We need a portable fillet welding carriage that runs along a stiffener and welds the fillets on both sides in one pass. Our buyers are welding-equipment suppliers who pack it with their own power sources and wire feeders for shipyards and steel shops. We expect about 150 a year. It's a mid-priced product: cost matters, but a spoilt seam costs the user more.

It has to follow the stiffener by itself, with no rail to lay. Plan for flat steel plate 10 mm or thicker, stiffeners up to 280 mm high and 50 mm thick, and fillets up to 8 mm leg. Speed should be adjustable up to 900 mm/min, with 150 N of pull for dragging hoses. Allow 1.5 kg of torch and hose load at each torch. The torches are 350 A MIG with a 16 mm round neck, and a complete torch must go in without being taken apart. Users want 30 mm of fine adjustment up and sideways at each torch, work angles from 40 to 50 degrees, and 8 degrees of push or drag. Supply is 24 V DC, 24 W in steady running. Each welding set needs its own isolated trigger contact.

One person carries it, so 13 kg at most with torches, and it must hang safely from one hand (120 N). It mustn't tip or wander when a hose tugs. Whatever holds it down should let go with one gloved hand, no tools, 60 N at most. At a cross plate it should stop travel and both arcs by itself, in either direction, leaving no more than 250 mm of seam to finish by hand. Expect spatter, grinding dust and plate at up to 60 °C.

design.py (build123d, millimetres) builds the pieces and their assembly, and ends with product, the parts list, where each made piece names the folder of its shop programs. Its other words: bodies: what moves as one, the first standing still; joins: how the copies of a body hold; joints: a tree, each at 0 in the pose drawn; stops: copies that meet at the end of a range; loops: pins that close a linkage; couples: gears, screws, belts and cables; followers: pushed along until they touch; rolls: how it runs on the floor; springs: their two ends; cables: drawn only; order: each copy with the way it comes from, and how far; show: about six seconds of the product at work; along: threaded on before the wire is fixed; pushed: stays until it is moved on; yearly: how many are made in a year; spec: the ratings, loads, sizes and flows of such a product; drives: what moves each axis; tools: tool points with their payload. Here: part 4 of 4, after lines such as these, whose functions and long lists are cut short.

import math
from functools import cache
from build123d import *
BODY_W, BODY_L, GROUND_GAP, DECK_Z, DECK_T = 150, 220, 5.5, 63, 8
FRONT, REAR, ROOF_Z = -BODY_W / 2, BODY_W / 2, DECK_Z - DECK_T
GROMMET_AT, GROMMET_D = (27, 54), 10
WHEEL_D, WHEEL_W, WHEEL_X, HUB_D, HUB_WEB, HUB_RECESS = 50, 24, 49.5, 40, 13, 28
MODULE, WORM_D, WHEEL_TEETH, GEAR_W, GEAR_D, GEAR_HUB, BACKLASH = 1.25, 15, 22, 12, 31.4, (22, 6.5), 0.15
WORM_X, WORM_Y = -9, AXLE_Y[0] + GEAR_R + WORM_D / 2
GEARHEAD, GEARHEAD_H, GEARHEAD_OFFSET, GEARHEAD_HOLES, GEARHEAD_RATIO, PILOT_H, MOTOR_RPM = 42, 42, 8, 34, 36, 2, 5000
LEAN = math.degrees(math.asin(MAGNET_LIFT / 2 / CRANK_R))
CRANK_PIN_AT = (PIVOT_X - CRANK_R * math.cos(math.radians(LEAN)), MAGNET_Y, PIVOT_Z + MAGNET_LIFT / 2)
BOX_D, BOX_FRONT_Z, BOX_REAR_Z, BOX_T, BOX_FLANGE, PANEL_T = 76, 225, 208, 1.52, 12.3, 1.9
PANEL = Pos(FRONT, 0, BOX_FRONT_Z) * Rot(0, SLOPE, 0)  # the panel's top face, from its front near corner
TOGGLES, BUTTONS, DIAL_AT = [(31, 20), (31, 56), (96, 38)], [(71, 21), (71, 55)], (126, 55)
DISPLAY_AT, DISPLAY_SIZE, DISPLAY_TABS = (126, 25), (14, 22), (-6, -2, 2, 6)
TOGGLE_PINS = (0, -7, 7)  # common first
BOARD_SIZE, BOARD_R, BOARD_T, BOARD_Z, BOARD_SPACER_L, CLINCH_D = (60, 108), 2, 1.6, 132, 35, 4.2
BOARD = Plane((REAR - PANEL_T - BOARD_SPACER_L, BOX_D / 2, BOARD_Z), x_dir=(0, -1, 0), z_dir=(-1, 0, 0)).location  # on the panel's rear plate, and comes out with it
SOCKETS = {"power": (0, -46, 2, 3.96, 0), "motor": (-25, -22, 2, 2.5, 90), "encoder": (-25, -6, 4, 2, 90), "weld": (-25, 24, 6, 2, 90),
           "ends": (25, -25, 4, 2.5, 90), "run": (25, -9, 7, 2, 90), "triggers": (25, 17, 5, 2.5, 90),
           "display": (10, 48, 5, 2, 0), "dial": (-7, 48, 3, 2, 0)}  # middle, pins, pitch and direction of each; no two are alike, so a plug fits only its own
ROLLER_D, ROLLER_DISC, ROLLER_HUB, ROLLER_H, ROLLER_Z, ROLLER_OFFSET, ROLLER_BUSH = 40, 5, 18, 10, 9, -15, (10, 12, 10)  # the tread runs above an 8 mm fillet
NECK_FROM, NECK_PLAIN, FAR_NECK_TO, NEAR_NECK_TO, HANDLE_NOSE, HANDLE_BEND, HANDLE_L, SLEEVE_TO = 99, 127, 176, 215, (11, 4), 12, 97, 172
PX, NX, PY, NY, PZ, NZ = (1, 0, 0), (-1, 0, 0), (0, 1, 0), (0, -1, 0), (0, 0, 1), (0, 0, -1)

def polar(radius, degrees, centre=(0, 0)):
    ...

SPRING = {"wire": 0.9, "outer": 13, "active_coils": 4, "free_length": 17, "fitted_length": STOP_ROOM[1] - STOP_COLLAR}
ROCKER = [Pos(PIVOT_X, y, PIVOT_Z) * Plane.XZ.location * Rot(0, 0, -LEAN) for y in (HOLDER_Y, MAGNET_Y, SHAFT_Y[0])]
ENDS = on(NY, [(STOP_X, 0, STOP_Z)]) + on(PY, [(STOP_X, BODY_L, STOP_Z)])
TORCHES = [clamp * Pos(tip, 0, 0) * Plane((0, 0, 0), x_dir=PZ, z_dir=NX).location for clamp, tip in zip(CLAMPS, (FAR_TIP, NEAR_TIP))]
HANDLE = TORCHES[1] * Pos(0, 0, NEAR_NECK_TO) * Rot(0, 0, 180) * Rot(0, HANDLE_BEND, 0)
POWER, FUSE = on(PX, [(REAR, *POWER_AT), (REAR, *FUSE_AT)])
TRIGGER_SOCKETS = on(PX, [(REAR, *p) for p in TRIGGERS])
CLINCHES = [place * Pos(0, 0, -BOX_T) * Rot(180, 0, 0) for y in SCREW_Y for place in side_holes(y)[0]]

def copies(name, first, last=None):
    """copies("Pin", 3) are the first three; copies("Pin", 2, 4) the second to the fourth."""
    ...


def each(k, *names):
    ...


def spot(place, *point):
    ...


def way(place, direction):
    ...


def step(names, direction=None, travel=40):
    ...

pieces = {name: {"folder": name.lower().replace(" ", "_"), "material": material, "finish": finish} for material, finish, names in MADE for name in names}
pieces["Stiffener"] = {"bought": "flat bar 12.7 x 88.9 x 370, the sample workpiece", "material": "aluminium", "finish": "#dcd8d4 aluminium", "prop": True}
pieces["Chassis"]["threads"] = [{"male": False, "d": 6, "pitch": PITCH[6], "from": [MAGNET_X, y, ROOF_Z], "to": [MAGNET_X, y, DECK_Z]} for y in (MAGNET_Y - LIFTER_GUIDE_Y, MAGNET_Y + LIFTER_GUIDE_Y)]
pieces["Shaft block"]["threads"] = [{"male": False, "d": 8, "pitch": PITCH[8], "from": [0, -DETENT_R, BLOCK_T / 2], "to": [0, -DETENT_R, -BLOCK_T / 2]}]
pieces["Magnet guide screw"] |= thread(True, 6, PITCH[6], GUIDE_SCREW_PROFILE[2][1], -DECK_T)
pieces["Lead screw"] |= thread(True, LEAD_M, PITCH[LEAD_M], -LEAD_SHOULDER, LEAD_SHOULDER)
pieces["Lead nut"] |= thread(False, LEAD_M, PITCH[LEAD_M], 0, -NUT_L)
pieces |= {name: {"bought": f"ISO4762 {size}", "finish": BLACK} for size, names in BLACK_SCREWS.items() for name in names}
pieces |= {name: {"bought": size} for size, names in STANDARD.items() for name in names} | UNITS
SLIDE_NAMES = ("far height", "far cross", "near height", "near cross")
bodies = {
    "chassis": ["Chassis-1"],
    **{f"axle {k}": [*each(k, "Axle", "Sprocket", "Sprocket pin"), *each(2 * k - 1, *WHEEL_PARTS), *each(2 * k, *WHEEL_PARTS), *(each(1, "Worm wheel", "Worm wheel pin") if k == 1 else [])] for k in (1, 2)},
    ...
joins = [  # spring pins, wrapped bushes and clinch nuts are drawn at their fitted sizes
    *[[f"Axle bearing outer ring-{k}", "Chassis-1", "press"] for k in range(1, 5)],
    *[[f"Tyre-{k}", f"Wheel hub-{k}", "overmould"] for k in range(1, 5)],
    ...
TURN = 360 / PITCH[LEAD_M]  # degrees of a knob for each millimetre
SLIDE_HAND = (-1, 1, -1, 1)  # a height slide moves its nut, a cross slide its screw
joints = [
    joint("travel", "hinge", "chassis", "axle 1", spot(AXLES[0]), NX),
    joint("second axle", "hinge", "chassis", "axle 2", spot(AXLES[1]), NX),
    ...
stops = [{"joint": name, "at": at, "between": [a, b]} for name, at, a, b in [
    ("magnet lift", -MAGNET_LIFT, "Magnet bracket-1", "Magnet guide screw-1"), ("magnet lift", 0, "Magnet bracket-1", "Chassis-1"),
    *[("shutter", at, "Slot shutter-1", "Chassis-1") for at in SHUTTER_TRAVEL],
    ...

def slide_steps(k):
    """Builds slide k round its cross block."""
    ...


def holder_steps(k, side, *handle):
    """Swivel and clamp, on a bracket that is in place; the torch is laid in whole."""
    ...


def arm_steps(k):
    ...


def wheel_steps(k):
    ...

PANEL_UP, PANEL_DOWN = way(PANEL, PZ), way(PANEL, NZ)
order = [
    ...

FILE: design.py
    {"group": "lever shaft", "steps": [step("Lever shaft-1"), step("Lever holder-1", NY), step("Lift crank-1", PY), step("Rocker pin-1", way(ROCKER[0], PX)),
                                       step("Rocker pin-2", way(ROCKER[1], PY)), step("Crank pin-1", PY),
                                       *[step(names, side) for k, side in ((1, NY), (2, PY)) for names in (f"@shaft block {k}", each(k, "Ball plunger", "Detent ball"), f"Plunger lock nut-{k}")],
                                       step("@magnet", NX)]},
    step("@lever shaft", NZ, 110), step(copies("Shaft block screw", 4), PX), step(copies("Magnet guide screw", 2), NZ, 60),  # these screws with thread lock
    step("Slot shutter-1", PZ, 50), step("Shutter frame-1", PZ, 50), step(copies("Shutter frame screw", 2), PZ), step("Grommet-1", PZ),
    {"group": "under cover", "steps": [step("Under cover-1"), step("Magnet shoe-1", NZ)]}, step("@under cover", NZ), step(copies("Cover screw", 4), NZ),  # the gear case is first packed with grease
    step(copies("Base dowel", 2), NY), step("Column base-1", NY), step([*copies("Base screw", 2), *copies("Base lower screw", 2)], NY),
    step("Guide block-1", PY), step(copies("Guide block screw", 4), PY),
    *[s for k in (1, 2) for out in [way(ENDS[k - 1], PZ)] for s in (
        {"group": f"end stop {k}", "steps": [step(f"Plunger housing-{k}"), step(f"Stop plunger-{k}", way(ENDS[k - 1], NZ), 50), step(f"Plunger spring-{k}", way(ENDS[k - 1], NZ))]},
        step(f"@end stop {k}", out), step(copies("Housing screw", 2 * k - 1, 2 * k), out))],
    *[s for k in range(1, 5) for s in wheel_steps(k)],
    step("Spatter guard-1", NX), step(copies("Guard screw", 5), NX),
    step(copies("Box bar", 2), PZ), step(copies("Box bar screw", 4), PZ),
    *[{"group": name.lower(), "steps": [step(f"{name}-1"), *[step(f"Clinch nut-{k}", way(CLINCHES[k - 1], PZ), 10) for k in nuts]]} for name, nuts in (("Box shell", (1, 2, 3)), ("Box side", (4, 5, 6)))],
    {"group": "box", "steps": [step("@box shell"), step("@box side", PY)]},  # then welded and powder-coated
    step("@box", PZ, 130), step(copies("Box screw", 2), NX),
    {"group": "panel", "steps": [
        step("Panel-1"), step([*copies("Toggle switch", 3), *each(1, "Start button", "Stop button", "Speed potentiometer", "Speed display")], PANEL_DOWN),
        step([*copies("Toggle boot", 3), *each(1, "Start collar", "Stop collar", "Potentiometer nut")], PANEL_UP), step("Speed knob-1", PANEL_UP),
        step("Dust cap-1", PX), step([*each(1, "Power socket", "Fuse holder"), *copies("Trigger socket", 2)], PX, 70), step(["Power socket nut-1", *copies("Panel nut", 3)], NX),
        step(copies("Board spacer", 4), NX), step(copies("Board screw", 5, 8), PX), step("Controller board-1", NX), step(copies("Board screw", 4), NX)]},
    # the panel is wired on the bench; the three plugs from the chassis go in while it lies beside the box, and their slack is laid ahead of the motor
    {"put": ["@panel"], "path": [[22, 0, 10], [0, 0, 170]]}, step(copies("Panel screw", 4), PANEL_UP), step([*copies("Panel screw", 5, 6), *copies("Box screw", 3, 4)], PX),
    {"group": "lever", "steps": [step("Lever-1"), step("Grip-1", PY), step("Grip screw-1", PY, 100), step("Grip nut-1", NY)]},
    step("@lever", PZ, 180), step(copies("Lever screw", 2), PY),  # with thread lock

    {"group": "near head", "steps": [step("Near cross block-1"), *slide_steps(4), step("Near bracket-1", NY), step(copies("Near bracket screw", 4), NY), *slide_steps(3),
                                     step("Slide bracket-1", PY), step(copies("Slide bracket screw", 4, 7), PY), *holder_steps(2, "Near", "Torch handle-1")]},
    step("@near head", PY, 150), step(copies("Slide bracket screw", 3), PY),
    *[s for k in (1, 2) for s in (arm_steps(k), step(f"@guide arm {k}", NX, 140))], step("Arm clamp screw-1", NY), step("Arm wing screw-1", PY),
    {"group": "column", "steps": [step("Column-1"), step("Column foot-1", PX), step(copies("Column screw", 2), NX)]},
    step("@column", NY, 50), step(copies("Foot screw", 2), PZ),
    {"group": "lift", "steps": [step("Lift member-1"), step("Lift block-1", NX), step(copies("Lift block screw", 2), NX), step("Head block-1", PZ), step(copies("Head screw", 4), PZ)]},
    step("@lift", PZ, 180), step("Wing screw-1", PX, 20), step("Wing screw-2", NX),
    step("Bridge bar-1", NX), step("Clamp lever-1", PY, 50),
    {"group": "far head", "steps": [
        step("Far cross block-1"), *slide_steps(1), *slide_steps(2), step("Bar clamp-1", PY), step(copies("Bar clamp screw", 4), PY),
        step("Head plate-1", NY), step("Bridge slider-1", PX, 60), step(copies("Head plate screw", 7), NY),
        {"group": "torch bar", "steps": [step("Torch bar-1"), step("Far bracket-1", PY), step(copies("Far bracket washer", 2), PY), step(copies("Far bracket screw", 2), PY),
                                         *holder_steps(1, "Far")]},
        step("@torch bar", NZ, 300), step("Bar wing screw-1", PY)]},
    step("@far head", NX, 120), step("Bridge stop screw-1", NZ), step("Wing screw-3", PZ),
    step("Power plug-1", PX, 60), step("Stiffener-1", NY, 400),  # in use the carriage is set down beside the workpiece
]


def lead(d, *points, finish="black rubber"):
    return {"d": d, "finish": finish, "through": [["chassis", list(p), list(direction)] for p, direction in points]}


def on_board(name, number=None):
    """Where a lead meets a socket's pin, or its middle."""
    u, v, pins, pitch, angle = SOCKETS[name]
    return spot(BOARD, *polar((number - (pins + 1) / 2) * pitch if number else 0, angle, (u, v)), BOARD_T), PX


def tabs(place, z, *xs, out=NZ):
    return [(spot(place, x, 0, z), way(place, out)) for x in xs]


def wires(starts, name, first, colour, *via):
    """A core from each terminal to the next pin of a socket; via: point, direction and the step from core to core."""
    return [lead(1.3, start, *[([a + k * b for a, b in zip(point, apart)], direction) for point, direction, apart in via], on_board(name, first + k), finish=f"{colour} plastic")
            for k, start in enumerate(starts)]


def through_deck(side):
    return [((GROMMET_AT[0] - 1, GROMMET_AT[1] + side, z), PZ, (2, 0, 0)) for z in (ROOF_Z - 4, DECK_Z + 6)]


def end_loop(y):
    """The slack of an end switch's cores, from the grommet round the front of the box."""
    return [((20, y + 26, 84), (-1, -3, 0), BY_Z), ((-4, y + 3, 84), NX, BY_Z), ((-46, y, 86), NX, BY_Z), ((-64, y, 120), PZ, BY_X), ((-48, y, 156), PX, BY_Z),
            ((-32, y, 130), NZ, BY_X), ((-4, y, 106), PX, BY_Z)]


def over_board(y):
    """From the rear plate over the board's upper edge."""
    return [((46, y, 187), (-1, 0, 1), BY_Y), ((34, y, 191), NX, BY_Y), ((19, y - 4, 174), NZ, BY_Y)]


BY_X, BY_Y, BY_Z = (1.5, 0, 0), (0, 1.5, 0), (0, 0, 1.5)
TOGGLE_TABS = [tabs(PANEL * Pos(*p), -PANEL_T - 21, *TOGGLE_PINS) for p in TOGGLES]
START_TABS, STOP_TABS = (tabs(PANEL * Pos(*p), -PANEL_T - 19, -4, 4) for p in BUTTONS)
POWER_TABS = tabs(POWER, -15, -2.5, 2.5)
MOTOR_END = Pos(WORM_X, WORM_Y - GEARHEAD_OFFSET, DECK_Z + GEARHEAD_H + 60)

# Supply: 24 V DC, 2 A from an outside unit, through the power plug and the 2 A fuse to the board.
#   24 V rail: through the run relay and a diode to the H-bridge (3.6 A peak, limited to 1.6 A), which drives the motor (12 W, 0.8 A) by its two cores.
#   Run chain, 25 mA: the start button, or the run relay's own contact, feeds the stop button, the direction toggle and the end switch that leads in that direction,
#     and through them the coils of the run relay and both trigger relays. A stop lasts until Start is pressed; the trailing end switch is out of the chain, so the carriage backs off it.
#   5 V rail, 60 mA from the board's converter: microcontroller, the motor's Hall encoder, potentiometer and display, each by its own lead.
#   Inputs: a weld toggle for each torch, by two cores each to the weld socket; running and direction are read from the run chain.
#   Outputs: two relay contacts, isolated from each other by an empty pin of their plug, go to the trigger sockets. Welding current comes by the torch's own hose. The worm needs no brake.
cables = [
    lead(7, (spot(POWER, 0, 0, 44), PX), ((158, 24, 92), (0.4, -0.3, -1)), ((163, -12, 20), (-0.1, -0.7, -1)), ((140, -85, 3.6), (-0.5, -1, 0)), ((100, -140, 3.6), (-1, -1, 0))),
    {"d": 19, "finish": "black rubber", "through": [["near torch", spot(HANDLE, 0, 0, SLEEVE_TO), way(HANDLE, PZ)], ["chassis", [135, 125, 258], [1, 0, -0.25]],
                                                     ["chassis", [225, 125, 175], [0.5, 0, -1]], ["chassis", [340, 125, 10], [1, 0, 0]]]},
    lead(1.8, POWER_TABS[1], (spot(FUSE, 2.5, 2, -25.5), NZ), finish="red plastic"),
    lead(1.8, (spot(FUSE, -2.5, -2, -25.5), NZ), ((47, 38, 80), NZ), ((37, 40, 72), NX), ((20, 40, 79), PZ), on_board("power", 1), finish="red plastic"),
    lead(1.8, POWER_TABS[0], ((44, 29, 104), NZ), ((45, 31, 80), NZ), ((37, 35, 72), NX), ((20, 36, 79), PZ), on_board("power", 2), finish="black plastic"),
    # motor, encoder and end switches have a service loop, to reach the board with the panel lifted out
    *wires([(spot(MOTOR_END, -16, y, 0), NX) for y in (-1, 1)], "motor", 1, "red", ((-44, 44, 145), NZ, BY_Y), ((-42, 38, 100), NZ, BY_Y), ((-52, 50, 84), PY, BY_Z),
           ((-54, 64, 104), PZ, BY_X), ((-30, 70.5, 116), PX, BY_Z), ((4, 69, 114), PX, BY_Z)),
    lead(2.6, (spot(MOTOR_END, 0, -16, 0), NY), ((-28, 21, 166), NX), ((-56, 27, 146), NZ), ((-62, 30, 108), NZ), ((-64, 46, 90), PY), ((-62, 62, 110), PZ),
         ((-34, 70.5, 128), PX), ((2, 69, 127), PX), on_board("encoder"), finish="grey plastic"),
    *wires([(spot(ENDS[0], x, 1.5, -20.5), PZ) for x in (-3, 3)], "ends", 1, "yellow", ((22, 38, 40), PY, (2, 0, 0)), *through_deck(-1.2), *end_loop(12)),
    *wires([(spot(ENDS[1], x, 0, -22), (0, -1, -1)) for x in (-3, 3)], "ends", 3, "yellow", ((22, 184, 11), (0.3, -1, 0), (2, 0, 0)), ((30, 152, 10.5), NY, (2, 0, 0)), ((30, 66, 10.5), NY, (2, 0, 0)),
           *through_deck(1.2), *end_loop(15)),
    *wires(START_TABS, "run", 1, "green", ((-2, 16, 170), NZ, BY_X), ((0, 13, 136), NZ, BY_X)),
    *wires(STOP_TABS, "run", 3, "yellow", ((-4, 36, 181), NY, BY_X), ((3, 20, 164), NZ, BY_X), ((5, 13, 138), NZ, BY_X)),
    *wires(TOGGLE_TABS[2], "run", 5, "blue", ((11, 22, 170), NZ, BY_X), ((10, 14, 142), NZ, BY_X)),
    *wires(TOGGLE_TABS[1][:2], "weld", 1, "blue", ((-24, 62, 180), PX, BY_Z), ((8, 68, 166), (1, 0, -1), BY_Z)),
    *wires(TOGGLE_TABS[0][:2], "weld", 3, "blue", ((-26, 44, 184), (1, 1, 0), BY_Z), ((12, 64, 173), (1, 0, -1), BY_Z)),
    *wires(tabs(TRIGGER_SOCKETS[0], -14, -2.5, 2.5), "triggers", 1, "white", *over_board(17)),
    *wires(tabs(TRIGGER_SOCKETS[1], -14, -2.5, 2.5), "triggers", 4, "white", ((47, 42, 183), (-0.5, -1, 0.3), BY_Z), *over_board(21)[1:]),
    *wires(tabs(PANEL * Pos(*DIAL_AT), -PANEL_T - 14, -5, 0, 5), "dial", 1, "orange", ((33, 51, 190), NX, BY_Y), ((22, 47, 185), NZ, BY_Y)),
    *wires(tabs(PANEL * Pos(*DISPLAY_AT), -PANEL_T - 14, *DISPLAY_TABS), "display", 1, "grey", ((33, 25, 190), NX, BY_Y), ((22, 26, 185), NZ, BY_Y)),
]

FAR_AIM = {"torch bar": -10, "far cross knob": 5.5 * TURN}
WHEEL_RPM = MOTOR_RPM / GEARHEAD_RATIO / WHEEL_TEETH
product = {
    "name": "Twin-torch fillet welding carriage",
    "yearly": 150,
    "pieces": pieces, "bodies": bodies, "joins": joins, "joints": joints, "stops": stops,
    "loops": [{"type": "slot", "between": ["magnet", "lever"], "at": list(CRANK_PIN_AT), "axis": list(PY), "along": list(PX)}],
    "couples": [{"follows": "worm", "drive": "travel", "ratio": WHEEL_TEETH, "between": ["Worm-1", "Worm wheel-1"]},
                {"follows": "second axle", "drive": "travel", "between": ["Sprocket-2", "Sprocket-1"], "belt": "Chain-1"},
                *[{"follows": name, "drive": f"{name} knob", "ratio": SLIDE_HAND[k] / TURN, "between": each(k + 1, "Lead nut", "Lead screw")}
                  for k, name in enumerate(SLIDE_NAMES)]],
    "followers": [*[{"joint": f"detent {k}", "between": [f"Detent ball-{k}", hub], "toward": -1} for k, hub in ((1, "Lever holder-1"), (2, "Lift crank-1"))],
                  *[{"joint": f"end switch {k}", "between": [f"End switch button-{k}", f"Stop plunger-{k}"], "toward": -1} for k in (1, 2)],
                  {"joint": "shutter", "between": ["Slot shutter-1", "Lever holder-1"], "pushed": True}],
    "springs": [{"copy": f"Plunger spring-{k}", "from": ["chassis", spot(ENDS[k - 1])], "to": [f"plunger {k}", spot(ENDS[k - 1], 0, 0, SPRING["fitted_length"])]} for k in (1, 2)],
    "rolls": {"along": list(PY), "wheels": [["travel", "Tyre-1"], ["travel", "Tyre-2"], ["second axle", "Tyre-3"], ["second axle", "Tyre-4"]], "driven_by": "travel"},
    "drives": [{"joint": "travel", "by": ["Gearmotor-1", "Gearmotor shaft-1"], "rated": 5, "peak": 10, "speed": round(6 * WHEEL_RPM, 1)}],
    "tools": [{"on": f"Torch nozzle-{k}", "at": spot(TORCHES[k - 1]), "payload_kg": 1.5} for k in (1, 2)],
    "cables": cables, "order": order,
    "show": [{"move": {"bridge lift": 70, "near stick-out": 20, "roller height 1": 4, "roller height 2": 4}, "seconds": 0.6},
             {"move": {"bridge fold": 55, "bridge reach": 30, "far work angle": 10, "near work angle": 5, "torch bar": 15, "far lead angle": 6, "near lead angle": 6,
                       **{f"{name} knob": -6 * TURN for name in SLIDE_NAMES}}, "seconds": 0.9},
             {"move": {"bridge fold": 0, "bridge reach": 0, "far work angle": 0, "near work angle": 0, **{f"{name} knob": 0 for name in SLIDE_NAMES}} | FAR_AIM, "seconds": 0.9},
             {"move": {"bridge lift": 0, "near stick-out": 0}, "seconds": 0.6},
             {"move": {"magnet lever": -2 * LEAN}, "seconds": 0.4},
             {"move": {"travel": -180, "seam": math.pi * WHEEL_D / 2, **{f"guide roller {k}": -180 * WHEEL_D / ROLLER_D for k in (1, 2)}}, "seconds": 2.8, "steady": True},
             {"move": {"magnet lever": 0}, "seconds": 0.4}],
    "spec": {"grams": 11800, "volts": 24, "watts": 24,
             "loads": [{"on": "Grip-1", "newtons": 120, "way": list(PZ)}]},  # it is carried by the grip
}
